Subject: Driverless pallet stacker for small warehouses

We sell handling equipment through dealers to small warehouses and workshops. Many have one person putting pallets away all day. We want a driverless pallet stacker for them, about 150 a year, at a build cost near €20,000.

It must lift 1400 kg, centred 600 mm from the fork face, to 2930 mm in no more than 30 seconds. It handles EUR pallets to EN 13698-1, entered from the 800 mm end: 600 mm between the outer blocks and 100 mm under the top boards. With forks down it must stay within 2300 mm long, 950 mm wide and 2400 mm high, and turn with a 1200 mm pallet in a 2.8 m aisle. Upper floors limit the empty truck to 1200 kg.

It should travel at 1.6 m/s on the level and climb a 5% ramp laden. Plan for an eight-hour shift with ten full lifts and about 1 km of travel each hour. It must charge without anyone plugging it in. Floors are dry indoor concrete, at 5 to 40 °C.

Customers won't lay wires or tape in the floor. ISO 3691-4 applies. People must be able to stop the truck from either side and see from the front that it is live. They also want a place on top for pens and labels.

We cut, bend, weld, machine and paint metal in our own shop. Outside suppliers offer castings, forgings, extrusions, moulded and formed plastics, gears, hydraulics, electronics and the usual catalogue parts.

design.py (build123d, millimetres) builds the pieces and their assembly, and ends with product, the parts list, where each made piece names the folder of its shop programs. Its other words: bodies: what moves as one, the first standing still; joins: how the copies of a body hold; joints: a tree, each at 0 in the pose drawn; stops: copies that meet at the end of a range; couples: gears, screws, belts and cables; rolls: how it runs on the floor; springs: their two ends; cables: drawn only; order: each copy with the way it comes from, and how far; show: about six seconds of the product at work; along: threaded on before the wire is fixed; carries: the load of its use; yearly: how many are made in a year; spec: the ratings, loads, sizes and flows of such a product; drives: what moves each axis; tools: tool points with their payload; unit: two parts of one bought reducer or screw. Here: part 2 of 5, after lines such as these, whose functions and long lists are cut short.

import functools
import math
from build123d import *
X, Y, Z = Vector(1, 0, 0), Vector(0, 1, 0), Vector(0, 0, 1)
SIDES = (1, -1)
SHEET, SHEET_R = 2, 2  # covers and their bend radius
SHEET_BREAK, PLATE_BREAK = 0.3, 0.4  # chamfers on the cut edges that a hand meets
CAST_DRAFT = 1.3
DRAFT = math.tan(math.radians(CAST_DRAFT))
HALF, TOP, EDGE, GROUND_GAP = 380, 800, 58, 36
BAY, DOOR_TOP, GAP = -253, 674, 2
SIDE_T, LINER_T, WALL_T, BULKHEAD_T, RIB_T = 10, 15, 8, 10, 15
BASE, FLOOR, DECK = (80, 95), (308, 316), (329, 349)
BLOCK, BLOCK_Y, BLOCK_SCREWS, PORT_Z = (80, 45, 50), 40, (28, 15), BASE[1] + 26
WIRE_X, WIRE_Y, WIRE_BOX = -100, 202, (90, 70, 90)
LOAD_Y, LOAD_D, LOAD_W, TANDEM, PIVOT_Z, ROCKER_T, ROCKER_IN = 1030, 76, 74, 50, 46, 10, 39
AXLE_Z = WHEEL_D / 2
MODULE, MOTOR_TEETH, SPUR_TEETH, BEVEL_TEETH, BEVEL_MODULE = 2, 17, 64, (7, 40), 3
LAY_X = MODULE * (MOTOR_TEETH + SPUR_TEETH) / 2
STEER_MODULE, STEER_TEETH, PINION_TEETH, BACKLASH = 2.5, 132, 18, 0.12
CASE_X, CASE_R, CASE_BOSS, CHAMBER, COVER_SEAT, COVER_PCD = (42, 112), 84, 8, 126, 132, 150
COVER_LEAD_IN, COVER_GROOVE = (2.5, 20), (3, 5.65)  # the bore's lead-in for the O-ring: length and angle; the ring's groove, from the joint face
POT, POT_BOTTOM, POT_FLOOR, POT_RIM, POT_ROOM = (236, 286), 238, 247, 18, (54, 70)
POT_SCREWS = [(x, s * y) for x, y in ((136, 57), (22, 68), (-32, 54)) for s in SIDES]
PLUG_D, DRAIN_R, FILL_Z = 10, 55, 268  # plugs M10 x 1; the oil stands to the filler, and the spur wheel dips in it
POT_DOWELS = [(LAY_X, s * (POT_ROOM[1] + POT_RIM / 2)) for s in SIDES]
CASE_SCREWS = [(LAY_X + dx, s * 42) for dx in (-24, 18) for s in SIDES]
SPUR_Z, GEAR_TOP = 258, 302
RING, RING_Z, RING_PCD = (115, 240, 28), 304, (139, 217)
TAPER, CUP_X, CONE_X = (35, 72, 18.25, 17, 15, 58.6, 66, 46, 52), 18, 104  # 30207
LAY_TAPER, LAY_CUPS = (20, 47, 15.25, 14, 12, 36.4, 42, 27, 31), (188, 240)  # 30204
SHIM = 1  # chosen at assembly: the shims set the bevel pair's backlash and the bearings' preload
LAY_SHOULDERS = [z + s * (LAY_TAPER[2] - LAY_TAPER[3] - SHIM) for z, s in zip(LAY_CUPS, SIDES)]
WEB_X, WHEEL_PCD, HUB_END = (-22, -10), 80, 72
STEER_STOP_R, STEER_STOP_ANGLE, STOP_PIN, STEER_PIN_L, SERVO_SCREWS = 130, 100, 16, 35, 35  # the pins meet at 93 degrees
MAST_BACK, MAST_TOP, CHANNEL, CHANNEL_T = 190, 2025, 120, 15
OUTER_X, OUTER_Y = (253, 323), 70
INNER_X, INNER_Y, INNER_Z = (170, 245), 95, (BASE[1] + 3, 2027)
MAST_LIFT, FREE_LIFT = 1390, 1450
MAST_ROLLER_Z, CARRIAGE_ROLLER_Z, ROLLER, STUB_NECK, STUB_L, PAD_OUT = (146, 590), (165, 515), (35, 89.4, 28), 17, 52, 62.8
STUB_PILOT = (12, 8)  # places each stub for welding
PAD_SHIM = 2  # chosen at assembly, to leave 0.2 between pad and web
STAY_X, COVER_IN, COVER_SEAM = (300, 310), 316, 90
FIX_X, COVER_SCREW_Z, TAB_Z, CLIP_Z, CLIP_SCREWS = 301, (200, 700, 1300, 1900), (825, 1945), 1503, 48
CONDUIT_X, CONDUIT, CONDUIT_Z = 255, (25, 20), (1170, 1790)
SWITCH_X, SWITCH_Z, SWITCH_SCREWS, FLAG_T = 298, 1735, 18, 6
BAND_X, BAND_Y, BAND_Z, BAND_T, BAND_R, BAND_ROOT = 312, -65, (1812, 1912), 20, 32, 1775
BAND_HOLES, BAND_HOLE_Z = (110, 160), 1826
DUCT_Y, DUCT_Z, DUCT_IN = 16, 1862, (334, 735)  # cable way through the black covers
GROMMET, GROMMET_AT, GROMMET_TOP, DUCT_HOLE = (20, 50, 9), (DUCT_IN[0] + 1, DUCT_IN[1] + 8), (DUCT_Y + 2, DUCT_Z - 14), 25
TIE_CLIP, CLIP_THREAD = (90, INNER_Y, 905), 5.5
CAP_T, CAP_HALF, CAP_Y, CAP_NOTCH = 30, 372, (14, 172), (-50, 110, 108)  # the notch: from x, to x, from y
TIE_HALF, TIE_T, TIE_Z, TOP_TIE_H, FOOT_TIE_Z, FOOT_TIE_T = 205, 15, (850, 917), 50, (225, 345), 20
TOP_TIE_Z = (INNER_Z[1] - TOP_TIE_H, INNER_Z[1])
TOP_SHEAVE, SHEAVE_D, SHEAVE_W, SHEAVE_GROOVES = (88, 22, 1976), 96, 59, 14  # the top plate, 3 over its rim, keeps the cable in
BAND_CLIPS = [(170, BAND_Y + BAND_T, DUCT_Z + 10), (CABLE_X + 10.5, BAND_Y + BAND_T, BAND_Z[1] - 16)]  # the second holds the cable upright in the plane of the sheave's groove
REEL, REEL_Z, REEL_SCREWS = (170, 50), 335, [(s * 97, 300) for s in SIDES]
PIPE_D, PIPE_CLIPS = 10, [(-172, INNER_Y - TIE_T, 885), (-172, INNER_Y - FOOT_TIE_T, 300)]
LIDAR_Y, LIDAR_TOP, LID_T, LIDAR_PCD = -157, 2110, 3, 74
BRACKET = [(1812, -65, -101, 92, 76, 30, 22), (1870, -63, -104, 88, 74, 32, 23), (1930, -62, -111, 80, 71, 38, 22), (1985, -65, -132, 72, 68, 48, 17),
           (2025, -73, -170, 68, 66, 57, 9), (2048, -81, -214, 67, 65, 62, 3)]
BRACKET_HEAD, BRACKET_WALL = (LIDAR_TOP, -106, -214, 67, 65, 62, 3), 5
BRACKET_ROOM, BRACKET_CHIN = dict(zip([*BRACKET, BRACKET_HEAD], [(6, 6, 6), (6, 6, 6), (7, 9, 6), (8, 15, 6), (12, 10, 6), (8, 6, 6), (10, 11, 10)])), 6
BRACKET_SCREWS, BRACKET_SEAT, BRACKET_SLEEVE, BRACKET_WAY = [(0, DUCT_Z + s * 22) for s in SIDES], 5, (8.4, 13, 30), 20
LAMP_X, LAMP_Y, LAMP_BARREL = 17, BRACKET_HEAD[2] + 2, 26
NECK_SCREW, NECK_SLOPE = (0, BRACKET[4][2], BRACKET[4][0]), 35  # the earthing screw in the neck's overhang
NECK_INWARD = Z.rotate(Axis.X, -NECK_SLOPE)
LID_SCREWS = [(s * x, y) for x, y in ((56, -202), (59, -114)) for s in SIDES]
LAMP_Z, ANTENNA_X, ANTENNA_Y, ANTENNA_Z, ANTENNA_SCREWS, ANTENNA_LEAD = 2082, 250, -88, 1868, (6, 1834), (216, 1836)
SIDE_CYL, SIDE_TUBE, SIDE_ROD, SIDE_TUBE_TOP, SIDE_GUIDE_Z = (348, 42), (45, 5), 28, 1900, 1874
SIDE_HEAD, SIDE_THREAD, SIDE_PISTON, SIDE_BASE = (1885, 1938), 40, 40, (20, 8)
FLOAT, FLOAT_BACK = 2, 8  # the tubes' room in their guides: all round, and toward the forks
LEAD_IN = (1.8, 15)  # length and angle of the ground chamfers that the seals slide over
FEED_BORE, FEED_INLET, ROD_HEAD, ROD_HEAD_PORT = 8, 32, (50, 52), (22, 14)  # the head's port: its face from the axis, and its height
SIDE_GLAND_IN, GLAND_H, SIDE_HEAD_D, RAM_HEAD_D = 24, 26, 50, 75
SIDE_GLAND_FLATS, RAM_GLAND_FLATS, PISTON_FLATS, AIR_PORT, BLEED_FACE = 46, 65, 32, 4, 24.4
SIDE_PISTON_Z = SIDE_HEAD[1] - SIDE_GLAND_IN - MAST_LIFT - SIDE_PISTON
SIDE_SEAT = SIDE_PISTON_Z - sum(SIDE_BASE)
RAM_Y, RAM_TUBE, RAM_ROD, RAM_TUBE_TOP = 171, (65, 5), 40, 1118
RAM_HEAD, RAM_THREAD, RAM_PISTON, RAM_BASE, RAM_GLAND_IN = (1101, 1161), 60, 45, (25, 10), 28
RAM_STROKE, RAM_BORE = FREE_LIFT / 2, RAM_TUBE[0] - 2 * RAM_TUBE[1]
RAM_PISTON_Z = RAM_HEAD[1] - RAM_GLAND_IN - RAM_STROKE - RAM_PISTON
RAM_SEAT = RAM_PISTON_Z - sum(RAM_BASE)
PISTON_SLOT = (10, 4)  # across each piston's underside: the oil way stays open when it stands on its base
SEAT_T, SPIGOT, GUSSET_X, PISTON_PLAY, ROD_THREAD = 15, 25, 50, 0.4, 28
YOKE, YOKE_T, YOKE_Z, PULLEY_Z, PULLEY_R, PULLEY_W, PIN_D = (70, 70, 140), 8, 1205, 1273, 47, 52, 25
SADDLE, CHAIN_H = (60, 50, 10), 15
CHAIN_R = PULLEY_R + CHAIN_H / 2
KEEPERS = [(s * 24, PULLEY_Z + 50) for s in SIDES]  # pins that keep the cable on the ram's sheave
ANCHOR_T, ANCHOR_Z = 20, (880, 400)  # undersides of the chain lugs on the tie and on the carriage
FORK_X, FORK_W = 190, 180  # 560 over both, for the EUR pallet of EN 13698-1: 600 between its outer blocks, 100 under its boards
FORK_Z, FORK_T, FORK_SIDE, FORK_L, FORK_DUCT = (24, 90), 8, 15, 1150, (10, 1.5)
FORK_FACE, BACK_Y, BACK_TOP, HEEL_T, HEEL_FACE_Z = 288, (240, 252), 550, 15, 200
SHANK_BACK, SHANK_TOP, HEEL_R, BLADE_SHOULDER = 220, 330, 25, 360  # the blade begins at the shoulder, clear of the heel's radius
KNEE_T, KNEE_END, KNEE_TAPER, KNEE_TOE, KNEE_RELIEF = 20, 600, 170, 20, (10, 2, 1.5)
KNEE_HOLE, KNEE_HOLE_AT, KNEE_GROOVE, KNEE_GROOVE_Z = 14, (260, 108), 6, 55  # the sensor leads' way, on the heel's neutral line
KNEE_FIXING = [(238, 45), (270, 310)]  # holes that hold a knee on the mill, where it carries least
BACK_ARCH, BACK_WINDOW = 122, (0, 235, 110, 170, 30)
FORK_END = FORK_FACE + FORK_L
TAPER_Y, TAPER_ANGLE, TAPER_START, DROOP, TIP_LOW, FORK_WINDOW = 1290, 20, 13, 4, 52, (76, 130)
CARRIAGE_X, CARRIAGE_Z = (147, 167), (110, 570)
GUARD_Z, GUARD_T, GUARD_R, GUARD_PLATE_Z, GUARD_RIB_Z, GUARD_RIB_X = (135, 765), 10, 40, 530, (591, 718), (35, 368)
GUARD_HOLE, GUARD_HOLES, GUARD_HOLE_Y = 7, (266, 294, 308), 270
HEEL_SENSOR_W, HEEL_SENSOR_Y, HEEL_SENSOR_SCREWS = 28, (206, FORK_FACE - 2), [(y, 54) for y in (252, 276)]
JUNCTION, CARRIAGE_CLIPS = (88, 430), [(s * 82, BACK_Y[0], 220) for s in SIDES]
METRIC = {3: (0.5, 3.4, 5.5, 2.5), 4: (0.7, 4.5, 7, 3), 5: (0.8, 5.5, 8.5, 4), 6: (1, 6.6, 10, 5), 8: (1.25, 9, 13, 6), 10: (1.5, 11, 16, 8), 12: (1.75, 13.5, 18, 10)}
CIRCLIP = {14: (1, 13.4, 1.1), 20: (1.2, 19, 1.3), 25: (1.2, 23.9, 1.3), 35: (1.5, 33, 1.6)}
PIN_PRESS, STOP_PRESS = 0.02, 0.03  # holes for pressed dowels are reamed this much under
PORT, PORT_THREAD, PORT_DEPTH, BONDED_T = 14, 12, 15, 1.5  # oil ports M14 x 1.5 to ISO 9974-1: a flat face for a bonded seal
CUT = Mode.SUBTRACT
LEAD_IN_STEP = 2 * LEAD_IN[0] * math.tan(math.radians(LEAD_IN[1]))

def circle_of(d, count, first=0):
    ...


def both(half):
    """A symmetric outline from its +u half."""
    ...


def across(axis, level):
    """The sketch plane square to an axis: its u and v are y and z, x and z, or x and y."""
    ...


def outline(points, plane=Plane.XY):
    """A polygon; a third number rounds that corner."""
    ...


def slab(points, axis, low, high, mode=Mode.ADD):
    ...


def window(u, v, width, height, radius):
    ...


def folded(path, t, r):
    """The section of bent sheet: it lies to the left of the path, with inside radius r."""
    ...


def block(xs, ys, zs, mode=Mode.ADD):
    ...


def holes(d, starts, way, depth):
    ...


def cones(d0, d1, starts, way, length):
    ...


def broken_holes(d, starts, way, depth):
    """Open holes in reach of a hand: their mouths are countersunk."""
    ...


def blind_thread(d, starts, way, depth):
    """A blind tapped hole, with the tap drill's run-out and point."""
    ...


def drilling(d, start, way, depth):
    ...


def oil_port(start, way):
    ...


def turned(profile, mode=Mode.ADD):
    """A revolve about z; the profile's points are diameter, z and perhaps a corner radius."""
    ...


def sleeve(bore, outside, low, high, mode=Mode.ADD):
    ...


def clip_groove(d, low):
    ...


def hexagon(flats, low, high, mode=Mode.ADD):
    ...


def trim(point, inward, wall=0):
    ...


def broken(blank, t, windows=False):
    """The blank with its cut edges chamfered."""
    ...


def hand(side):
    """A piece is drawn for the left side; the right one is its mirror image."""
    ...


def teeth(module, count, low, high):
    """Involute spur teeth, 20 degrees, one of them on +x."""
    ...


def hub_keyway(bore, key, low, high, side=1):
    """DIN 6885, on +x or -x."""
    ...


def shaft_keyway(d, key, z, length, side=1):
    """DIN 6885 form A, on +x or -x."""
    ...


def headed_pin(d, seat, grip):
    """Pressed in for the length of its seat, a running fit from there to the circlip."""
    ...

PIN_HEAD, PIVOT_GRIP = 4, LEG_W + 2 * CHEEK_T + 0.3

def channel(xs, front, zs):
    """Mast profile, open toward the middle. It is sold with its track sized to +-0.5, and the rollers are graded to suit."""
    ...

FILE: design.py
def make_outer_upright(side):
    with BuildPart() as part:
        channel(OUTER_X, OUTER_Y, (BASE[1], MAST_TOP))
        holes(6, [(FIX_X, OUTER_Y, z) for z in (*TAB_Z, CLIP_Z - CLIP_SCREWS, CLIP_Z + CLIP_SCREWS)], Y, CHANNEL_T)
        holes(5, [(SWITCH_X, OUTER_Y, SWITCH_Z + s * SWITCH_SCREWS) for s in SIDES], Y, CHANNEL_T)
        holes(13, [(SWITCH_X, OUTER_Y, SWITCH_Z)], Y, CHANNEL_T)
        holes(6, [(FIX_X, MAST_BACK, z) for z in COVER_SCREW_Z], -Y, CHANNEL_T)
        hand(side)
    return part.part


def make_left_outer_upright():
    return make_outer_upright(1)


def make_right_outer_upright():
    return make_outer_upright(-1)


def make_mast_stay():
    t = STAY_X[1] - STAY_X[0]
    with BuildPart() as part:
        block((-t / 2, t / 2), (WALL_T, OUTER_Y), (BASE[1], DOOR_TOP))
        slab(window(SIDE_CYL[1] - 2, PORT_Z + 28, 26, 84, 12), "x", -t / 2, t / 2, CUT)
    return part.part


def make_cylinder_seat():
    with BuildPart() as part:
        block((STAY_X[1] - SIDE_CYL[0], HALF - 4 - SIDE_CYL[0]), (WALL_T - SIDE_CYL[1], OUTER_Y - SIDE_CYL[1]), (-SEAT_T / 2, SEAT_T / 2))
        holes(SPIGOT + 0.4, [(0, 0, -SEAT_T / 2)], Z, SEAT_T)
    return part.part


def make_cylinder_guide():
    """The cylinder floats in it and leans with the inner mast, so that the rollers alone take the load's moment"""
    web, flange, out = OUTER_X[1] - SIDE_CYL[0], OUTER_Y - SIDE_CYL[1], HALF - 3 - SIDE_CYL[0]
    with BuildPart() as part:
        slab([(web - 4, -30, 14), (out, -30, 14), (out, flange + 30, 8), (web, flange + 60), (web, flange), (web - 4, flange)], "z", -3, 3)
        with BuildSketch(), Locations((0, (FLOAT_BACK - FLOAT) / 2)):
            SlotCenterToCenter(FLOAT_BACK - FLOAT, SIDE_TUBE[0] + 2 * FLOAT, rotation=90)
        extrude(amount=3, both=True, mode=CUT)
    return part.part


def mast_band_blank():
    """The outer mast's upper tie."""
    with BuildPart() as part:
        slab(folded([(-BAND_X, OUTER_Y), (-BAND_X, BAND_Y), (BAND_X, BAND_Y), (BAND_X, OUTER_Y)], BAND_T, BAND_R), "z", BAND_ROOT, BAND_Z[1])
        slab([(BAND_Y, BAND_ROOT), (BAND_Y, BAND_Z[0]), (10, BAND_Z[0], 90), (OUTER_Y - 14, BAND_ROOT)], "x", -HALF, HALF, CUT)
    return part.part


def make_mast_band():
    with BuildPart() as part:
        add(broken(mast_band_blank(), BAND_T))
        holes(8, [(x, BAND_Y, z) for x, z in BRACKET_SCREWS], Y, BAND_T)
        broken_holes(6, [(s * x, BAND_Y, BAND_HOLE_Z) for s in SIDES for x in BAND_HOLES], Y, BAND_T)
        holes(5, [(ANTENNA_X + s * ANTENNA_SCREWS[0], BAND_Y, ANTENNA_SCREWS[1]) for s in SIDES], Y, BAND_T)
        holes(BRACKET_WAY, [(0, BAND_Y, DUCT_Z)], Y, BAND_T)  # cable ways
        broken_holes(9, [(ANTENNA_LEAD[0], BAND_Y, ANTENNA_LEAD[1])], Y, BAND_T)
        for s in SIDES:
            holes(DUCT_HOLE, [(s * BAND_X, DUCT_Y, DUCT_Z)], -s * X, BAND_T)
        blind_thread(4, BAND_CLIPS, -Y, CLIP_THREAD)
    return part.part


def mast_cover_blank(side):
    with BuildPart() as part:
        slab(folded([(HALF - 15, 0), (HALF, 0), (HALF, MAST_BACK + SHEET), (FIX_X - 12, MAST_BACK + SHEET)], SHEET, SHEET_R), "z", GROUND_GAP + 2, MAST_TOP)
        block((0, HALF), (0, COVER_SEAM + 1), (DOOR_TOP + GAP, MAST_TOP), CUT)
        holes(6.6, [(FIX_X, MAST_BACK, z) for z in COVER_SCREW_Z], Y, SHEET)
        hand(side)
    return part.part


def make_left_mast_cover():
    return broken(mast_cover_blank(1), SHEET)


def make_right_mast_cover():
    return broken(mast_cover_blank(-1), SHEET)


def cylinder_cover_blank(side):
    low = DOOR_TOP + 2 * GAP
    edges = [low, *[z + s * 15 for z in TAB_Z for s in (-1, 1)], MAST_TOP]
    with BuildPart() as part:
        slab(folded([(FIX_X - 10, OUTER_Y - SHEET), (COVER_IN, OUTER_Y - SHEET), (COVER_IN, 0), (HALF, 0), (HALF, COVER_SEAM)], SHEET, SHEET_R), "z", low, MAST_TOP)
        for span in zip(edges[::2], edges[1::2]):  # two tabs stay
            block((0, COVER_IN + SHEET), (OUTER_Y - 7, OUTER_Y), span, CUT)
        holes(6.6, [(FIX_X, OUTER_Y, z) for z in TAB_Z], -Y, SHEET)
        slab(window(*GROMMET_AT, *GROMMET), "y", 0, SHEET, CUT)  # cable ways
        slab(window(*GROMMET_TOP, *GROMMET), "x", COVER_IN, COVER_IN + SHEET, CUT)
        if side < 0:  # the oil pipe's fitting comes down into this notch
            block((COVER_IN, COVER_IN + SHEET), (SIDE_CYL[1] - 20, OUTER_Y), (ROD_HEAD_Z - 5, MAST_TOP), CUT)
        hand(side)
    return part.part


def make_left_cylinder_cover():
    return broken(cylinder_cover_blank(1), SHEET)


def make_right_cylinder_cover():
    return broken(cylinder_cover_blank(-1), SHEET)


def make_conduit():
    with BuildPart() as part:
        slab(window(0, 0, *CONDUIT, 4), "z", *CONDUIT_Z)
        slab(window(0, 0, CONDUIT[0] - 4, CONDUIT[1] - 4, 2), "z", *CONDUIT_Z, CUT)
    return part.part


def make_conduit_clip():
    step, front = CONDUIT_X + CONDUIT[0] + 0.5, OUTER_Y - CONDUIT[1]
    with BuildPart() as part:
        slab(folded([(COVER_IN - 2, OUTER_Y), (step, OUTER_Y), (step, front), (CONDUIT_X, front)], SHEET, SHEET_R), "z", -75, 75)
        holes(6.6, [(FIX_X, OUTER_Y, s * CLIP_SCREWS) for s in SIDES], -Y, SHEET)
    return part.part


def bracket_section(row, wall=0, lift=0):
    """Back and front are crowned a little, to leave the sand"""
    z, back, front, heel, shoulder, face, facet = row
    if wall:  # the room narrows at the seat, and leaves metal for the lid's screws in the corners of the rim
        front_wall, facet, back_facet = BRACKET_ROOM[row]
        back, front = min(back, BAND_Y - 1) - wall, front + front_wall
        shoulder = min(shoulder - wall, 26 + 0.3 * max(z - BRACKET[1][0], 0))
        face, heel = shoulder - facet, shoulder - back_facet
        half = [(face, front + face * DRAFT), (shoulder, front + facet + 1), (shoulder - 0.2, back - back_facet - 1), (heel, back - heel * DRAFT)]
    else:
        crown = 2.4 * face * DRAFT
        half = [(face, front + crown), (shoulder, front + crown + facet), (heel, back)]
        back += heel * DRAFT
    return Wire.make_polygon([(u, v, z + lift) for u, v in [(0, front), *half, (0, back), *[(-u, v) for u, v in reversed(half)]]])


@functools.cache
def bracket_body(wall, past=0):
    """The lidar's neck and head; with a wall, the room inside. past: how far both ends run on."""
    neck = [bracket_section(row, wall, BRACKET_CHIN * (wall > 0 and row is BRACKET[-1])) for row in BRACKET]
    head = bracket_section(BRACKET_HEAD, wall)
    with BuildPart() as body:
        add([Solid.make_loft(neck), Solid.make_loft([neck[-1], head], ruled=True)])
        if past:
            extrude(Face(head), past, dir=Z)
            extrude(Face(neck[0]), past, dir=-Z)
    return body.part


def make_lidar_bracket():
    with BuildPart() as part:
        add(bracket_body(0))
        for s in SIDES:
            trim((0, 0, BRACKET[0][0] + 0.2), (-s * DRAFT, 0, 1))
        add(bracket_body(BRACKET_WALL, 5), mode=CUT)
        block((-120, 120), (BAND_Y, 0), (BAND_Z[0], BAND_Z[1] + 3), CUT)
        holes(9, [(x, BAND_Y, z) for x, z in BRACKET_SCREWS], -Y, BRACKET_SEAT)
        holes(BRACKET_SLEEVE[1] + 1, [(x, BAND_Y - BRACKET_SEAT, z) for x, z in BRACKET_SCREWS], -Y, 45)
        holes(BRACKET_WAY, [(0, BAND_Y, DUCT_Z)], -Y, 12)
        holes(16, [(LAMP_X, LAMP_Y, LAMP_Z)], Y, 10)
        holes(22, [(LAMP_X, LAMP_Y, LAMP_Z)], -Y, 5)
        holes(4, [NECK_SCREW], NECK_INWARD, 9)
        cones(10.96, 4, [Vector(NECK_SCREW) - NECK_INWARD], NECK_INWARD, 3.48)
        blind_thread(3, [(x, y, LIDAR_TOP) for x, y in LID_SCREWS], -Z, 9)
    return part.part


def lidar_screws():
    return [(x, LIDAR_Y + y) for x, y in circle_of(LIDAR_PCD, 3, 90)]


def make_lidar_lid():
    _, back, front, heel, shoulder, *_ = BRACKET_HEAD
    with BuildPart() as part:
        slab([(0, front), *both([(shoulder, front + 3.5, 4), (heel, back, 2)])], "z", LIDAR_TOP, LIDAR_TOP + LID_T)
        holes(63, [(0, LIDAR_Y, LIDAR_TOP)], Z, LID_T)
        heads = [(x, y, LIDAR_TOP + LID_T) for x, y in LID_SCREWS + lidar_screws()]
        holes(3.4, heads, -Z, LID_T)
        cones(6.72, 3.4, heads, -Z, 1.66)
    return part.part


def make_antenna_bracket():
    with BuildPart() as part:
        slab(folded([(BAND_Y, ANTENNA_SCREWS[1] - 12), (BAND_Y, ANTENNA_Z), (ANTENNA_Y - 16, ANTENNA_Z)], 3, 3), "x", -22, 22)
        holes(5.5, [(s * ANTENNA_SCREWS[0], BAND_Y, ANTENNA_SCREWS[1]) for s in SIDES], -Y, 3)
        holes(10.5, [(0, ANTENNA_Y, ANTENNA_Z)], -Z, 3)
    return part.part


# ---------------------------------------------------------------- inner mast

def make_inner_upright():
    with BuildPart() as part:
        channel(INNER_X, -CHANNEL / 2, INNER_Z)
        chamfer(edges().filter_by(Plane.XY), PLATE_BREAK)
        holes(STUB_PILOT[0], [(INNER_X[1], s * (INNER_Y - OUTER_Y), z) for s in SIDES for z in MAST_ROLLER_Z], -X, CHANNEL_T)  # drilled for either side
    return part.part


def top_plate_blank():
    with BuildPart() as part:
        slab(both([(CAP_HALF, CAP_Y[0], 18), (CAP_HALF, CAP_Y[1] - 28, 15), (INNER_X[1] + 30, CAP_Y[1] - 28, 15), (INNER_X[1], CAP_Y[1], 15)]), "z", INNER_Z[1], INNER_Z[1] + CAP_T)
        x0, x1, y = CAP_NOTCH  # the pulley yoke rises into it
        slab([(x0, CAP_Y[1]), (x0, y, 15), (x1, y, 15), (x1, CAP_Y[1])], "z", INNER_Z[1], INNER_Z[1] + CAP_T, CUT)
        rods = [(s * SIDE_CYL[0], SIDE_CYL[1], INNER_Z[1] + CAP_T) for s in SIDES]
        holes(13.5, rods, -Z, CAP_T)
        cones(26.9, 13.5, rods, -Z, 6.7)
    return part.part


def make_top_plate():
    return broken(top_plate_blank(), CAP_T)


def tie_blank(zs, t=TIE_T):
    with BuildPart() as part:
        block((-TIE_HALF, TIE_HALF), (INNER_Y - t, INNER_Y), zs)
    return part.part


def tie(zs, t=TIE_T, clips=()):
    with BuildPart() as part:
        add(broken(tie_blank(zs, t), t))
        for clip in clips:
            blind_thread(4, [clip], Y if clip[1] < INNER_Y else -Y, CLIP_THREAD)
    return part.part


def make_top_tie():
    return tie(TOP_TIE_Z)


def make_middle_tie():
    return tie(TIE_Z, clips=[TIE_CLIP, PIPE_CLIPS[0]])


def make_foot_tie():
    with BuildPart() as part:
        add(tie(FOOT_TIE_Z, FOOT_TIE_T, PIPE_CLIPS[1:]))
        holes(6, [(x, INNER_Y, z) for x, z in REEL_SCREWS], -Y, FOOT_TIE_T)
    return part.part


def make_switch_flag():
    """Comes before the limit switch's nose 15 mm short of full lift"""
    top = SWITCH_Z - MAST_LIFT + 15
    with BuildPart() as part:
        block((-45, 45), (INNER_Y - FLAG_T, INNER_Y), (top - 25, top))
    return part.part


def make_cylinder_shelf():
    with BuildPart() as part:
        slab(both([(GUSSET_X + 18, INNER_Y), (GUSSET_X + 18, RAM_Y + 34, 15)]), "z", RAM_SEAT - SEAT_T, RAM_SEAT)
        holes(SPIGOT + 0.4, [(0, RAM_Y, RAM_SEAT)], -Z, SEAT_T)
    return part.part


def make_shelf_gusset():
    under = RAM_SEAT - SEAT_T
    with BuildPart() as part:
        slab([(INNER_Y, FOOT_TIE_Z[0] + 5), (INNER_Y + 15, FOOT_TIE_Z[0] + 5), (RAM_Y + 25, under - 20), (RAM_Y + 25, under), (INNER_Y, under)], "x", -6, 6)
    return part.part


CLAMP_HALF, CLAMP_EAR, CLAMP_T = 54, 16, 15
CLAMP_SCREWS = [(s * (CLAMP_HALF - 10), ANCHOR_Z[0] + ANCHOR_T / 2) for s in SIDES]


def make_tie_lug():
    """Takes the chain's anchor, and is half of the clamp round the cylinder"""
    with BuildPart() as part:
        block((-CLAMP_HALF, CLAMP_HALF), (INNER_Y, RAM_Y - 1), (ANCHOR_Z[0], ANCHOR_Z[0] + ANCHOR_T))
        holes(RAM_TUBE[0], [(0, RAM_Y, ANCHOR_Z[0])], Z, ANCHOR_T)
        holes(17, [(0, RAM_Y - CHAIN_R, ANCHOR_Z[0])], Z, ANCHOR_T)
        blind_thread(6, [(x, RAM_Y - 1, z) for x, z in CLAMP_SCREWS], -Y, 16)
    return part.part


def make_cylinder_clamp():
    with BuildPart() as part:
        slab([(CLAMP_HALF, 1), (CLAMP_HALF, CLAMP_EAR, 3), (36, CLAMP_EAR), (36, 37, 15), (-36, 37, 15), (-36, CLAMP_EAR), (-CLAMP_HALF, CLAMP_EAR, 3), (-CLAMP_HALF, 1)],
             "z", -CLAMP_T / 2, CLAMP_T / 2)
        holes(RAM_TUBE[0], [(0, 0, -CLAMP_T / 2)], Z, CLAMP_T)
        holes(6.6, [(x, 0, 0) for x, _ in CLAMP_SCREWS], Y, CLAMP_EAR)
    return part.part


SHEAVE_LUG = (TOP_SHEAVE[0] - SHEAVE_W / 2 - 12.5, TOP_SHEAVE[0] - SHEAVE_W / 2 - 0.5)


def make_sheave_lug():
    _, y, z = TOP_SHEAVE
    with BuildPart() as part:
        slab([(CAP_Y[0] + 2, INNER_Z[1]), (y - 20, z - 20, 14), (y + 20, z - 20, 14), (y + 50, INNER_Z[1])], "x", *SHEAVE_LUG)
        holes(12, [(SHEAVE_LUG[0], y, z)], X, 12)
    return part.part


def sheave(bore):
    """A twin cable pulley."""
    with BuildPart() as part:
        turned([(bore + 1, 0), (SHEAVE_D - 2, 0), (SHEAVE_D, 1), (SHEAVE_D, SHEAVE_W - 1), (SHEAVE_D - 2, SHEAVE_W), (bore + 1, SHEAVE_W), (bore, SHEAVE_W - 0.5), (bore, 0.5)])
        for s in SIDES:
            mid = SHEAVE_W / 2 + s * SHEAVE_GROOVES
            turned([(SHEAVE_D + 2, mid - 9), (SHEAVE_D - 16, mid - 9, 4), (SHEAVE_D - 16, mid + 9, 4), (SHEAVE_D + 2, mid + 9)], CUT)
    return part.part


def make_top_sheave():
    return sheave(16.1)


def make_ram_sheave():
    return sheave(PIN_D + 0.1)


def make_roller_stub():
    pilot, depth = STUB_PILOT[0] - 0.1, STUB_PILOT[1]
    with BuildPart() as part:
        turned([(0, -depth), (pilot - 2, -depth), (pilot, 1 - depth), (pilot, 0), (48, 0), (50, 1), (50, STUB_NECK), (ROLLER[0], STUB_NECK), (ROLLER[0], STUB_L - 1), (ROLLER[0] - 2, STUB_L),
                (21, STUB_L), (20, STUB_L - 0.5), (20, STUB_L - 10), (0, STUB_L - 10)])
        clip_groove(ROLLER[0], STUB_NECK + ROLLER[2])
    return part.part


def make_thrust_pad():
    """Bears on the channel's web, which also keeps it in the stub"""
    with BuildPart() as part:
        turned([(0, STUB_L - 8), (19, STUB_L - 8), (20.1, STUB_L - 7), (20.1, STUB_L + PAD_SHIM), (30, STUB_L + PAD_SHIM), (30, PAD_OUT - 1.5), (27, PAD_OUT), (0, PAD_OUT)])
    return part.part


# ---------------------------------------------------------------- cylinders

def cylinder_base(tube, heights):
    """Its spigot stands in the seat and has the oil port"""
    (outside, wall), (body, pilot) = tube, heights
    bore, foot = outside - 2 * wall - 0.1, -SEAT_T - 6
    with BuildPart() as part:
        turned([(PORT, foot), (SPIGOT - 2, foot), (SPIGOT, foot + 1), (SPIGOT, 0), (outside, 0), (outside, body - 2), (outside - 4, body), (bore, body), (bore, body + pilot - 1), (bore - 2, body + pilot),
                (20, body + pilot), (20, body + pilot - 3), (8, body + pilot - 3), (8, foot + 18), (PORT - 1.5, foot + 18), (PORT - 1.5, foot + 14), (PORT, foot + 14)])
        clip_groove(SPIGOT, -SEAT_T - 0.3 - CIRCLIP[SPIGOT][2])
    return part.part


def cylinder_tube(tube, length, lead_in=False):
    """Sawn from cylinder tube that is sold honed to H8."""
    bore = tube[0] - 2 * tube[1]
    with BuildPart() as part:
        sleeve(bore, tube[0], 0, length)
        if lead_in:
            cones(bore + LEAD_IN_STEP, bore, [(0, 0, length)], -Z, LEAD_IN[0])
    return part.part


def cylinder_head(tube, span, tube_top, thread, outside, way):
    """Welded over the tube's end."""
    top, socket = span[1] - span[0], tube_top - span[0]
    bore, relief = thread - 3, socket + 2 * AIR_PORT
    turned([(tube[0] + 0.2, 0), (outside - 2, 0), (outside, 1), (outside, top - 1), (outside - 2, top), (thread + 3, top), (thread + 2, top - 1.5), (thread + 2, top - 8), (thread, top - 8),
            (thread, relief + 4), (thread + 0.6, relief + 4), (thread + 0.6, relief), (bore, relief), (bore - 1, socket), (tube[0] + 0.2, socket)])
    holes(5, [(0, 0, socket + AIR_PORT)], way, outside)


def gland(thread, depth, outside, rod, wiper, flats):
    """Guides the rod and holds the wiper. Two flats take the spanner; its thread is locked with anaerobic adhesive."""
    bore = rod + 0.08
    turned([(bore + 1, -depth), (thread - 2.4, -depth), (thread, 1.2 - depth), (thread, -11), (thread - 2.4, -11), (thread - 2.4, -8), (thread + 1.95, -8), (thread + 1.95, 0), (outside, 0),
            (outside, GLAND_H - 2), (outside - 4, GLAND_H), (bore, GLAND_H), (bore, 0.5 - depth)])
    sleeve(rod, wiper, GLAND_H - WIPER_H, GLAND_H, CUT)
    for s in SIDES:
        block((s * flats / 2, s * outside), (-outside, outside), (GLAND_H - 10, GLAND_H), CUT)


def rod_blank(d, length):
    """The gland, with its seals, slides on over the lead-in at the top."""
    turned([(0, 0), (d, 0), (d, length - LEAD_IN[0]), (d - LEAD_IN_STEP, length), (0, length)])
    blind_thread(12, [(0, 0, 0)], Z, ROD_THREAD)


def rod(d, length):
    with BuildPart() as part:
        rod_blank(d, length)
        blind_thread(12, [(0, 0, length)], -Z, ROD_THREAD)
    return part.part


SIDE_ROD_Z, RAM_ROD_Z = SIDE_PISTON_Z + SIDE_PISTON - 5, RAM_PISTON_Z + RAM_PISTON - 5
ROD_HEAD_Z = INNER_Z[1] - ROD_HEAD[1]
FEED_L = ROD_HEAD_Z - BONDED_T - SIDE_ROD_Z
SIDE_SEAL, RAM_WIPER, PISTON_SEAL, SEAL_TOP, WIPER_H = (36, 6), 50, (45, 7), 16, 5  # u-cups and wipers to ISO 5597: groove diameter, height


def make_side_cylinder_base():
    return cylinder_base(SIDE_TUBE, SIDE_BASE)


def make_side_cylinder_tube():
    return cylinder_tube(SIDE_TUBE, SIDE_TUBE_TOP - SIDE_SEAT - SIDE_BASE[0])


def make_side_cylinder_head():
    with BuildPart() as part:
        cylinder_head(SIDE_TUBE, SIDE_HEAD, SIDE_TUBE_TOP, SIDE_THREAD, SIDE_HEAD_D, -Y)
        holes(10, [(0, -BLEED_FACE, SIDE_TUBE_TOP + AIR_PORT - SIDE_HEAD[0])], -Y, 2)  # seat of the bleed screw's ring
    return part.part


def make_side_gland():
    with BuildPart() as part:
        gland(SIDE_THREAD, SIDE_GLAND_IN, SIDE_HEAD_D, SIDE_ROD, SIDE_SEAL[0], SIDE_GLAND_FLATS)
        sleeve(SIDE_THREAD - 1, SIDE_THREAD + 4, -5.65, -3, CUT)
        sleeve(SIDE_ROD, SIDE_SEAL[0], SEAL_TOP - SIDE_SEAL[1] - 0.3, SEAL_TOP, CUT)
    return part.part


def make_side_cylinder_rod():
    return rod(SIDE_ROD, INNER_Z[1] - SIDE_ROD_Z)


def make_feed_rod():
    """The right cylinder's rod is hollow, and takes the oil up to the inner mast: no hose has to follow the lift. Its ends are ground square, the top one for the bonded seal"""
    with BuildPart() as part:
        rod_blank(SIDE_ROD, FEED_L)
        holes(FEED_BORE, [(0, 0, 0)], Z, FEED_L)
        holes(6, [(0, 0, FEED_INLET)], X, SIDE_ROD)
        oil_port((0, 0, FEED_L), -Z)
    return part.part


def rod_head_blank():
    (d, height), stud = ROD_HEAD, -PORT_THREAD
    with BuildPart() as part:
        turned([(0, stud), (PORT - 2, stud), (PORT, stud + 1), (PORT, -3), (PORT - 2.3, -3), (PORT - 2.3, 0), (d - 2, 0), (d, 1), (d, height - 1), (d - 2, height), (0, height)])
    return part.part


def make_rod_head():
    """Between the feed rod and the top plate; the pipe to the centre cylinder starts at its port"""
    (d, height), (face, z), stud = ROD_HEAD, ROD_HEAD_PORT, -PORT_THREAD
    with BuildPart() as part:
        add(rod_head_blank())
        block((face, d), (-d, d), (0, height), CUT)
        drilling(6, (0, 0, stud), Z, z + 3 - stud)
        oil_port((face, 0, z), -X)
        drilling(6, (face, 0, z), -X, face - 1)
        blind_thread(12, [(0, 0, height)], -Z, 18)
    return part.part


def piston(bore, height, rod_d):
    turned([(20, 0), (bore - 2, 0), (bore - PISTON_PLAY, 1), (bore - PISTON_PLAY, height - 1), (bore - 2, height), (rod_d + 0.1, height), (rod_d + 0.1, height - 5), (13.5, height - 5), (13.5, 14), (20, 14)])
    block((-bore, bore), (-PISTON_SLOT[0] / 2, PISTON_SLOT[0] / 2), (0, PISTON_SLOT[1]), CUT)


def make_side_piston():
    """Only guides the plunger: oil passes through its slot and along its two flats"""
    with BuildPart() as part:
        piston(SIDE_TUBE[0] - 2 * SIDE_TUBE[1], SIDE_PISTON, SIDE_ROD)
        for s in SIDES:
            block((s * PISTON_FLATS / 2, s * 20), (-20, 20), (0, SIDE_PISTON), CUT)
    return part.part


def make_centre_cylinder_base():
    return cylinder_base(RAM_TUBE, RAM_BASE)


def make_centre_cylinder_tube():
    return cylinder_tube(RAM_TUBE, RAM_TUBE_TOP - RAM_SEAT - RAM_BASE[0], lead_in=True)


def make_centre_cylinder_head():
    """The room over the piston is dry, and breathes through the air port"""
    with BuildPart() as part:
        cylinder_head(RAM_TUBE, RAM_HEAD, RAM_TUBE_TOP, RAM_THREAD, RAM_HEAD_D, -X)
    return part.part


def make_centre_gland():
    with BuildPart() as part:
        gland(RAM_THREAD, RAM_GLAND_IN, 70, RAM_ROD, RAM_WIPER, RAM_GLAND_FLATS)
    return part.part


def make_centre_cylinder_rod():
    return rod(RAM_ROD, YOKE_Z - SADDLE[2] - RAM_ROD_Z)


def make_centre_piston():
    with BuildPart() as part:
        piston(RAM_BORE, RAM_PISTON, RAM_ROD)
        sleeve(PISTON_SEAL[0], RAM_BORE, SEAL_TOP - PISTON_SEAL[1] - 0.2, SEAL_TOP, CUT)
    return part.part


def make_pulley_yoke():
    width, depth, height = YOKE
    with BuildPart() as part:
        slab(window(0, height / 2, width, height, 16), "y", -depth / 2, depth / 2)
        slab(window(0, height / 2, width - 2 * YOKE_T, height - 2 * YOKE_T, 8), "y", -depth / 2, depth / 2, CUT)
        holes(PIN_D, [(-width / 2, 0, PULLEY_Z - YOKE_Z)], X, width)
        holes(13.5, [(0, 0, 0)], Z, height)
        holes(8 - PIN_PRESS, [(width / 2, y, z - YOKE_Z) for y, z in KEEPERS], -X, YOKE_T)
    return part.part


def make_yoke_saddle():
    """Takes the load from the yoke's walls to the rod"""
    with BuildPart() as part:
        slab(window(0, 0, *SADDLE[:2], 8), "z", -SADDLE[2], 0)
        holes(13.5, [(0, 0, 0)], -Z, SADDLE[2])
    return part.part


def make_chain_pulley():
    half = [(29, PULLEY_W / 2), (2 * PULLEY_R + 12, PULLEY_W / 2), (2 * PULLEY_R + 14, PULLEY_W / 2 - 1), (2 * PULLEY_R + 14, 17), (2 * PULLEY_R, 17)]
    with BuildPart() as part:
        turned([(28, PULLEY_W / 2 - 0.5), *half, *[(d, -z) for d, z in reversed(half)], (28, 0.5 - PULLEY_W / 2)])
    return part.part


PIN_GRIP = YOKE[0] + SHEAVE_W + 0.6

def make_pulley_pin():
    with BuildPart() as part:
        add(headed_pin(PIN_D, YOKE_T, PIN_GRIP))
        blind_thread(10, [(0, 0, -PIN_HEAD)], Z, 12)  # takes the puller
    return part.part


# ---------------------------------------------------------------- carriage and forks

CARRIAGE_HALF, KNEE_OUT = FORK_X + FORK_W / 2, FORK_W / 2 - FORK_SIDE
KNEE_IN = KNEE_OUT - KNEE_T


def junction_screws():
    return [(JUNCTION[0], JUNCTION[1] + s * 42) for s in SIDES]


def carriage_plate_blank():
    with BuildPart() as part:
        block((-CARRIAGE_HALF, CARRIAGE_HALF), BACK_Y, (FORK_Z[1], BACK_TOP))
        block((KNEE_IN - FORK_X, FORK_X - KNEE_IN), BACK_Y, (FORK_Z[1], BACK_ARCH), CUT)
        for x in (FORK_X, -FORK_X):  # notches for the forks' shanks
            for s in SIDES:
                block((x + s * (KNEE_IN - 0.5), x + s * (FORK_W / 2 + 0.5)), BACK_Y, (FORK_Z[1], SHANK_TOP), CUT)
        slab(window(*BACK_WINDOW), "y", *BACK_Y, CUT)
        for z, height in ((ANCHOR_Z[1] - 21, 40), (ANCHOR_Z[1] + ANCHOR_T + 11, 20)):  # room for the spanner at the chain's nuts
            slab(window(0, z, 56, height, 4), "y", *BACK_Y, CUT)
    return part.part


def make_carriage_plate():
    with BuildPart() as part:
        add(broken(carriage_plate_blank(), BACK_Y[1] - BACK_Y[0], windows=True))
        holes(5, [(x, BACK_Y[0], z) for x, z in junction_screws()], Y, BACK_Y[1] - BACK_Y[0])
        blind_thread(4, CARRIAGE_CLIPS, Y, CLIP_THREAD)
    return part.part


def make_carriage_cheek():
    front, t = INNER_Y + CHANNEL / 2 - 36, CARRIAGE_X[1] - CARRIAGE_X[0]
    with BuildPart() as part:
        slab([(BACK_Y[0], CARRIAGE_Z[0]), (BACK_Y[0], BACK_TOP), (front, BACK_TOP, 20), (front, CARRIAGE_Z[0], 20)], "x", -t / 2, t / 2)
        holes(STUB_PILOT[0], [(-t / 2, INNER_Y + CHANNEL / 2, z) for z in CARRIAGE_ROLLER_Z], X, t)
    return part.part


def heel_face_blank():
    """Closes the fork's shank to a box, well above the heel's radius"""
    with BuildPart() as part:
        block((-KNEE_IN, KNEE_IN), (-HEEL_T / 2, HEEL_T / 2), (HEEL_FACE_Z, BACK_TOP - 20))
    return part.part


def make_heel_face():
    return broken(heel_face_blank(), HEEL_T)


def make_carriage_lug():
    y = RAM_Y + CHAIN_R
    with BuildPart() as part:
        slab(both([(42, BACK_Y[0]), (22, y - 15, 8)]), "z", ANCHOR_Z[1], ANCHOR_Z[1] + ANCHOR_T)
        holes(17, [(0, y, ANCHOR_Z[1])], Z, ANCHOR_T)
    return part.part


def make_wire_lug():
    with BuildPart() as part:
        slab([(WIRE_X + 12, BACK_Y[0]), (WIRE_X - 12, BACK_Y[0]), (WIRE_X - 12, WIRE_Y - 10, 8), (WIRE_X + 12, WIRE_Y - 10, 8)], "z", ANCHOR_Z[1], ANCHOR_Z[1] + 6)
        holes(6.6, [(WIRE_X, WIRE_Y, ANCHOR_Z[1])], Z, 6)
    return part.part


def guard_hoop_blank():
    with BuildPart() as part:
        slab(folded(both([(HALF, GUARD_Z[0]), (HALF, GUARD_Z[1])]), GUARD_T, GUARD_R), "y", BACK_Y[0] - 2, FORK_FACE)
    return part.part


def make_guard_hoop():
    with BuildPart() as part:
        add(broken(guard_hoop_blank(), GUARD_T))
        for s in SIDES:
            broken_holes(GUARD_HOLE, [(s * HALF, GUARD_HOLE_Y, z) for z in GUARD_HOLES], -s * X, GUARD_T)
    return part.part


def make_guard_foot():
    with BuildPart() as part:
        block((CARRIAGE_HALF, HALF - GUARD_T), (BACK_Y[0], FORK_FACE - HEEL_T), (GUARD_Z[0], GUARD_Z[0] + GUARD_T))
    return part.part


def make_guard_plate():
    inside = HALF - GUARD_T
    with BuildPart() as part:
        slab(both([(CARRIAGE_HALF, BACK_TOP), (CARRIAGE_HALF, GUARD_PLATE_Z), (inside, GUARD_PLATE_Z), (inside, GUARD_Z[1] - GUARD_T, GUARD_R)]), "y", BACK_Y[0], BACK_Y[0] + 4)
    return part.part


def make_guard_rib():
    half = (GUARD_RIB_X[1] - GUARD_RIB_X[0]) / 2
    with BuildPart() as part:
        block((-half, half), (BACK_Y[0] - 15, BACK_Y[0]), (0, 8))
    return part.part


TIP_RUN = FORK_END - TAPER_Y
TIP_HALF = FORK_W / 2 - TIP_RUN * math.tan(math.radians(TAPER_ANGLE))


def make_fork_blade():
    """The fork's top; its tongue droops toward the tip."""
    droop = Plane((0, TAPER_Y, FORK_Z[1]), X, (0, math.sin(math.radians(DROOP)), math.cos(math.radians(DROOP))))
    tip = droop.from_local_coords((0, TIP_RUN))
    with BuildPart() as part:
        slab(folded([(tip.Y, tip.Z), (TAPER_Y, FORK_Z[1]), (BLADE_SHOULDER, FORK_Z[1])], FORK_T, 20), "x", -FORK_W / 2, FORK_W / 2)
        shoulder = outline([(FORK_W / 2, 2), (TIP_HALF, TIP_RUN, 25), (0, TIP_RUN), (0, TIP_RUN + 5), (FORK_W, TIP_RUN + 5), (FORK_W, 2)], droop)
        for corner in (shoulder, shoulder.mirror(Plane.YZ)):
            extrude(corner, 20, both=True, mode=CUT)
        slab(window(0, LOAD_Y, *FORK_WINDOW, 6), "z", *FORK_Z, CUT)
        holes(2 * KNEE_IN, [(0, BLADE_SHOULDER, FORK_Z[1])], -Z, FORK_T)  # its root runs out into the knees without a corner
    return part.part


def heel_line():
    """From the blade's shoulder round the inside of the heel: no weld crosses the radius, and its cut edge is dressed smooth."""
    return [(BLADE_SHOULDER, FORK_Z[1] - FORK_T), (BLADE_SHOULDER, FORK_Z[1]), (FORK_FACE, FORK_Z[1], HEEL_R)]


def fork_flank_blank(side):
    """A fork's flank, cut in one piece with its shank; it is bent in and tapered at the tip."""
    under, run = FORK_Z[1] - FORK_T, (TIP_RUN - 8) / math.cos(math.radians(TAPER_ANGLE))
    way = Vector(*polar(1, 90 + TAPER_ANGLE))
    flank = Plane((FORK_W / 2, TAPER_Y, 0), way, way.cross(Z))
    tip = flank.from_local_coords((run, 0))
    drop = (TIP_RUN - 8) * math.tan(math.radians(DROOP))
    with BuildPart() as part:
        slab(folded([(FORK_W / 2, BACK_Y[0]), (FORK_W / 2, TAPER_Y), (tip.X, tip.Y)], FORK_SIDE, 45), "z", FORK_Z[0], under)
        slab([*heel_line(), (FORK_FACE, SHANK_TOP, 20), (SHANK_BACK, SHANK_TOP, 10), (SHANK_BACK, FORK_Z[0], 20), (BLADE_SHOULDER, FORK_Z[0])], "x", KNEE_OUT, FORK_W / 2)
        block((0, FORK_W), (TAPER_Y - 16, FORK_END), (under - 1, under), CUT)
        for wedge in ([(TAPER_START, FORK_Z[0]), (run, TIP_LOW), (run, FORK_Z[0])], [(TAPER_START, under - 1), (run, under - drop - 0.1), (run, under)]):
            extrude(outline(wedge, flank), 30, both=True, mode=CUT)
        holes(KNEE_HOLE, [(KNEE_OUT, *KNEE_HOLE_AT)], X, FORK_SIDE)
        holes(5, [(KNEE_OUT, y, z) for y, z in HEEL_SENSOR_SCREWS], X, FORK_SIDE)
        hand(side)
    return part.part


def make_left_fork_flank():
    return broken(fork_flank_blank(1), FORK_SIDE)


def make_right_fork_flank():
    return broken(fork_flank_blank(-1), FORK_SIDE)


FORK_DUCT_X, FORK_DUCT_Z = FORK_X - FORK_W / 2 + FORK_SIDE + FORK_DUCT[0] / 2, FORK_Z[1] - FORK_T - FORK_DUCT[0] / 2
FORK_DUCT_Y = (KNEE_END + 30, TAPER_Y - 20)
KNEE_WAY = [KNEE_HOLE_AT, (KNEE_HOLE_AT[0], KNEE_GROOVE_Z + 20), (KNEE_HOLE_AT[0] + 20, KNEE_GROOVE_Z), (KNEE_END - KNEE_TAPER, KNEE_GROOVE_Z), (KNEE_END + 5, FORK_Z[1] - FORK_T - KNEE_TOE / 2)]


def knee_blank(side):
    """Its two inside corners are relieved for the plasma torch's radius, and the welds fill them"""
    under, (run, depth, r) = FORK_Z[1] - FORK_T, KNEE_RELIEF
    with BuildPart() as part:
        slab([(BLADE_SHOULDER + run, under), (BLADE_SHOULDER, under - depth, r), *heel_line()[1:], (FORK_FACE, BACK_TOP, 20), (BACK_Y[1], BACK_TOP),
              (BACK_Y[1], SHANK_TOP + run), (BACK_Y[1] + depth, SHANK_TOP, r), (SHANK_BACK, SHANK_TOP, 10), (SHANK_BACK, FORK_Z[0], 20),
              (KNEE_END - KNEE_TAPER, FORK_Z[0]), (KNEE_END, under - KNEE_TOE), (KNEE_END, under)], "x", KNEE_IN, KNEE_OUT)
        holes(KNEE_HOLE, [(KNEE_IN, *KNEE_HOLE_AT)], X, KNEE_T)
        holes(6.6, [(KNEE_IN, *spot) for spot in KNEE_FIXING], X, KNEE_T)
        hand(side)
    return part.part


def make_fork_knee(side):
    """Doubles the flank round the heel; the flank covers its groove for the tip sensor's lead"""
    with BuildSketch(across("x", side * KNEE_OUT)) as groove:
        for a, b in zip(KNEE_WAY, KNEE_WAY[1:]):
            SlotCenterPoint((Vector(a) + Vector(b)) / 2, b, KNEE_GROOVE)
    with BuildPart() as part:
        add(broken(knee_blank(side), KNEE_T))
        extrude(groove.sketch, KNEE_GROOVE, dir=-side * X, mode=CUT)
    return part.part


def make_left_fork_knee():
    return make_fork_knee(1)


def make_right_fork_knee():
    return make_fork_knee(-1)


def make_fork_duct():
    """Carries the tip sensor's lead, in the corner between blade and flank"""
    side, wall = FORK_DUCT
    with BuildPart() as part:
        slab(window(0, 0, side, side, wall + 0.5), "y", *FORK_DUCT_Y)
        slab(window(0, 0, side - 2 * wall, side - 2 * wall, 0.5), "y", *FORK_DUCT_Y, CUT)
    return part.part


def make_duct_grommet():
    side, wall = FORK_DUCT
    with BuildPart() as part:
        slab(window(0, 0, side - 1, side - 1, wall), "z", 0, 1)
        slab(window(0, 0, side - 2 * wall, side - 2 * wall, 0.5), "z", -6, 0)
        holes(4.5, [(0, 0, 1)], -Z, 7)
    return part.part


TIP_Y, TIP_Z = FORK_END - 16, TIP_LOW + 10


def make_fork_tip():
    """Closes the tip and holds the photocell"""
    with BuildPart() as part:
        block((-24, 24), (TIP_Y - 3, TIP_Y + 3), (TIP_LOW, 2 * TIP_Z - TIP_LOW + 0.5))
        holes(12, [(0, TIP_Y - 3, TIP_Z)], Y, 6)
    return part.part


# ---------------------------------------------------------------- drive unit

CASE_NECK, CASE_CORED, SEAL_X = POT[0] - AXLE_Z, 54, CASE_BOSS + 2


@functools.cache
def case_casting(stock=0):
    """The gear case about the wheel's axis (z here); y is up."""
    with BuildPart() as body:
        with BuildSketch(Plane.XY.offset(CASE_X[1] + stock)):
            Circle(CASE_R + stock * DRAFT)
            Polygon(*both([(CASE_R - 4 + stock * DRAFT, 24), (60 + stock * DRAFT, CASE_NECK + 4)]), align=None)
        extrude(amount=CASE_X[0] - CASE_X[1] - stock, taper=CAST_DRAFT)
        turned([(0, CASE_BOSS), (90, CASE_BOSS), (92, CASE_X[0]), (0, CASE_X[0])])
    return body.part


def make_gear_case():
    top, floor = CASE_X[1], CASE_X[0] + 10
    with BuildPart() as part:
        add(case_casting())
        block((-100, 100), (CASE_NECK, 200), (0, 200), CUT)
        turned([(0, CASE_BOSS), (CASE_CORED, CASE_BOSS), (CASE_CORED, SEAL_X), (62, SEAL_X), (62, CUP_X), (TAPER[1], CUP_X), (TAPER[1], floor), (CHAMBER, floor), (CHAMBER, top - 10), (COVER_SEAT, top - 10), (COVER_SEAT, top), (0, top)], CUT)
        cones(COVER_SEAT + 2 * COVER_LEAD_IN[0] * math.tan(math.radians(COVER_LEAD_IN[1])), COVER_SEAT, [(0, 0, top)], -Z, COVER_LEAD_IN[0])
        holes(LAY_TAPER[1], [(0, CASE_NECK, LAY_X)], -Y, POT[0] - LAY_CUPS[0])
        holes(38, [(0, CASE_NECK, LAY_X)], -Y, CASE_NECK - 50)
        blind_thread(6, [(x, y, top) for x, y in circle_of(COVER_PCD, 6)], -Z, 14)
        blind_thread(8, [(y, CASE_NECK, x) for x, y in CASE_SCREWS], -Y, 18)
    return part.part


CUP_BACK = CONE_X + TAPER[2]
COVER_T = 10


def make_case_cover():
    face, spigot = CASE_X[1], COVER_SEAT - 0.12
    with BuildPart() as part:
        turned([(TAPER[1] + 1, CONE_X), (spigot - 2, CONE_X), (spigot, CONE_X + 1), (spigot, face), (2 * CASE_R, face), (2 * CASE_R, face + COVER_T - 1), (2 * CASE_R - 2, face + COVER_T), (92, face + COVER_T),
                (92, CUP_BACK + 19), (86, CUP_BACK + 22), (0, CUP_BACK + 22), (0, CUP_BACK + 16), (60, CUP_BACK + 16), (60, CUP_BACK), (TAPER[1], CUP_BACK), (TAPER[1], CONE_X + 0.5)])
        sleeve(COVER_SEAT - 3, COVER_SEAT + 2, face - COVER_GROOVE[1], face - COVER_GROOVE[0], CUT)
        holes(6.6, [(x, y, face) for x, y in circle_of(COVER_PCD, 6)], Z, COVER_T)
        holes(PLUG_D, [(0, -DRAIN_R, CONE_X)], Z, face + COVER_T - CONE_X)
    return part.part


def pot_outline(grow, z):
    with BuildSketch(Plane.XY.offset(z)) as sketch:
        small, large = POT_ROOM[0] + grow, POT_ROOM[1] + grow
        lean = 90 + math.degrees(math.asin((large - small) / LAY_X))
        Circle(small)
        with Locations((LAY_X, 0)):
            Circle(large)
        (x0, y0), (x1, y1) = polar(small, lean), polar(large, lean)
        Polygon((x0, y0), (x0, -y0), (LAY_X + x1, -y1), (LAY_X + x1, y1), align=None)
    return sketch.sketch


POT_PAD = (sum(CASE_X) / 2, 0, CASE_X[1] - CASE_X[0], 120)  # takes the gear case's neck


def pot_casting(stock=0):
    top = POT[1] + stock
    with BuildPart() as body:
        extrude(pot_outline(POT_RIM + stock * DRAFT, top), POT_BOTTOM - top, taper=CAST_DRAFT)
        extrude(pot_outline(stock * DRAFT, top), POT_FLOOR - top, taper=CAST_DRAFT, mode=CUT)
        extrude(outline(window(*POT_PAD, 8), across("z", POT_BOTTOM)), POT_BOTTOM - POT[0] + stock, dir=-Z, taper=CAST_DRAFT)
    return body.part


def make_gear_pot():
    """Both its joint faces take flange sealant."""
    with BuildPart() as part:
        add(pot_casting())
        holes(LAY_TAPER[1], [(LAY_X, 0, POT[0])], Z, LAY_CUPS[1] - POT[0])
        holes(40, [(LAY_X, 0, POT[0])], Z, POT_FLOOR - POT[0])
        holes(9, [(x, y, POT[0]) for x, y in POT_SCREWS + CASE_SCREWS], Z, POT[1] - POT[0])
        holes(8 - PIN_PRESS, [(x, y, POT[0]) for x, y in POT_DOWELS], Z, POT[1] - POT[0])
        holes(PLUG_D, [(LAY_X, 0, FILL_Z)], X, POT_ROOM[1] + POT_RIM)
    return part.part


RING_SEAT = POT[1] + 11


def make_steering_gear():
    """It is also the gearbox's lid."""
    with BuildPart() as part:
        teeth(STEER_MODULE, STEER_TEETH, POT[1], GEAR_TOP)
        turned([(0, GEAR_TOP), (160, GEAR_TOP), (160, RING_Z), (RING[0] - 0.02, RING_Z), (RING[0] - 0.02, RING_Z + 4), (RING[0] - 2, RING_Z + 5), (0, RING_Z + 5)])
        turned([(0, POT[1]), (80, POT[1]), (80, RING_Z + 3), (82, RING_Z + 5), (0, RING_Z + 5)], CUT)
        holes(11, [(x, y, POT[1]) for x, y in circle_of(RING_PCD[0], 6, 30)], Z, RING_Z - POT[1])
        holes(17.5, [(x, y, POT[1]) for x, y in circle_of(RING_PCD[0], 6, 30)], Z, RING_SEAT - POT[1])
        holes(8, [(x, y, POT[1]) for x, y in POT_SCREWS], Z, RING_Z + 5 - POT[1])
        holes(8 + PIN_PRESS, [(x, y, POT[1]) for x, y in POT_DOWELS], Z, RING_Z + 5 - POT[1])
        holes(STOP_PIN - STOP_PRESS, [(0, -STEER_STOP_R, POT[1])], Z, GEAR_TOP - POT[1])
    return part.part


def spur(module, count, span, bore, key, hub=None):
    low, high = min(span + (hub or span)[-2:]), max(span + (hub or span)[-2:])
    with BuildPart() as part:
        teeth(module, count, *span)
        if hub:
            sleeve(0, *hub)
        turned([(0, low), (bore + 1, low), (bore, low + 0.5), (bore, high - 0.5), (bore + 1, high), (0, high)], CUT)
        hub_keyway(bore, key, low, high)
    return part.part


STEER_PINION_Z = (POT[1] - 1, GEAR_TOP + 3)


def make_motor_pinion():
    return spur(MODULE, MOTOR_TEETH, (SPUR_Z, SPUR_Z + 20), 14, 5)


def make_spur_wheel():
    return spur(MODULE, SPUR_TEETH, (SPUR_Z, SPUR_Z + 18), LAY_TAPER[0], 6, (32, LAY_SHOULDERS[1], SPUR_Z))


def make_steering_pinion():
    return spur(STEER_MODULE, PINION_TEETH, STEER_PINION_Z, 20, 6)


CONE_BACK = CUP_X + TAPER[2]
SEAL_D, SHAFT_FLANGE, SHAFT_SHOULDER, SHAFT_END = 40, 4, CONE_BACK - TAPER[3], CONE_X + TAPER[3] - 0.5
HUB_START = CONE_BACK + SHIM
CROWN_KEY, CROWN_KEY_L = (HUB_START + HUB_END) / 2, 32


def make_wheel_shaft():
    with BuildPart() as part:
        turned([(0, WEB_X[0] + 1), (43, WEB_X[0] + 1), (44.96, WEB_X[0] + 2), (44.96, WEB_X[1]), (104, WEB_X[1]), (104, SHAFT_FLANGE - 1), (102, SHAFT_FLANGE), (SEAL_D, SHAFT_FLANGE),
                (SEAL_D, SHAFT_SHOULDER - 1.5), (SEAL_D - 1, SHAFT_SHOULDER), (TAPER[0], SHAFT_SHOULDER), (TAPER[0], SHAFT_END - 1), (TAPER[0] - 2, SHAFT_END), (0, SHAFT_END)])
        for s in SIDES:
            shaft_keyway(TAPER[0], 10, CROWN_KEY, CROWN_KEY_L, s)
        holes(10, [(x, y, WEB_X[1]) for x, y in circle_of(WHEEL_PCD, 5)], Z, SHAFT_FLANGE - WEB_X[1])
        blind_thread(10, [(0, 0, SHAFT_END)], -Z, 24)
    return part.part


def ring(bore, outside, length):
    with BuildPart() as part:
        sleeve(bore, outside, 0, length)
    return part.part


def make_shaft_spacer():
    return ring(TAPER[0] + 0.2, 44, CONE_X - HUB_END - SHIM)


def make_bearing_spacer():
    return ring(LAY_TAPER[0] + 0.2, 27, LAY_CUPS[1] - LAY_CUPS[0] - 2 * LAY_TAPER[2] - SHIM)


def make_end_washer():
    return ring(11, 44, 5)


# ---------------------------------------------------------------- standard parts

@functools.cache
def cap_screw(d, length):
    _, _, head, key = METRIC[d]
    with BuildPart() as part:
        turned([(0, -length), (d - 0.8, -length), (d, 0.4 - length), (d, 0), (head, 0), (head, 0.9 * d), (head - 0.2 * d, d), (0, d)])
        hexagon(key, 0.45 * d, d, CUT)
    return part.part


@functools.cache
def button_screw(d, length):
    head, high, key = {5: (9.5, 2.75, 3), 6: (10.5, 3.3, 4)}[d]
    with BuildPart() as part:
        turned([(0, -length), (d - 1.2, -length), (d, 0.6 - length), (d, 0), (head, 0), (head, 0.15 * high), (0.8 * head, 0.7 * high), (0.5 * head, high), (0, high)])
        hexagon(key, 0.4 * high, high, CUT)
    return part.part


@functools.cache
def countersunk_screw(d, length):
    with BuildPart() as part:
        turned([(0, -length), (0.8 * d, -length), (d, 0.1 * d - length), (d, -0.62 * d), (2.24 * d, 0), (0, 0)])
        hexagon({3: 2, 4: 2.5, 6: 4, 12: 8}[d], -0.4 * d, 0, CUT)
    return part.part


@functools.cache
def set_screw(d, length):
    with BuildPart() as part:
        turned([(0, -length), (0.76 * d, -length), (d, 0.12 * d - length), (d, 0), (0, 0)])
        hexagon(d / 2, -0.6 * d, 0, CUT)
    return part.part


@functools.cache
def nut(d, flats, height):
    with BuildPart() as part:
        hexagon(flats, 0, height)
        holes(d, [(0, 0, 0)], Z, height)
    return part.part


@functools.cache
def dowel(d, length):
    with BuildPart() as part:
        turned([(0, 0), (0.8 * d, 0), (d, 0.1 * d), (d, length - 0.1 * d), (0.8 * d, length), (0, length)])
    return part.part


@functools.cache
def circlip(d):
    t, groove, _ = CIRCLIP[d]
    lug, back, eye, wide, gap = {14: (3.5, 2.1, 1.7, 3.4, 3.3), 20: (4, 2.6, 2, 4, 3.6), 25: (4.4, 3, 2, 4, 4.2), 35: (5.6, 3.9, 2.5, 5, 5)}[d]
    inner, ear = groove / 2, (gap + wide) / 2
    with BuildPart() as part:
        with BuildSketch() as flat:
            with Locations((0, 0.2 * back)):
                Circle(inner + 0.8 * back)
            with Locations(*[(s * ear, -0.6 * inner) for s in SIDES]):
                Rectangle(wide, inner + lug, align=(Align.CENTER, Align.MAX))
            Circle(inner + lug, mode=Mode.INTERSECT)
            Circle(inner, mode=CUT)
            Rectangle(gap, inner + 2 * lug, align=(Align.CENTER, Align.MAX), mode=CUT)
            fillet(flat.vertices(), 0.15 * back)
            with Locations(*[(s * ear, -math.sqrt((inner + lug - eye) ** 2 - ear**2)) for s in SIDES]):
                Circle(eye / 2, mode=CUT)
        extrude(amount=t)
    return part.part
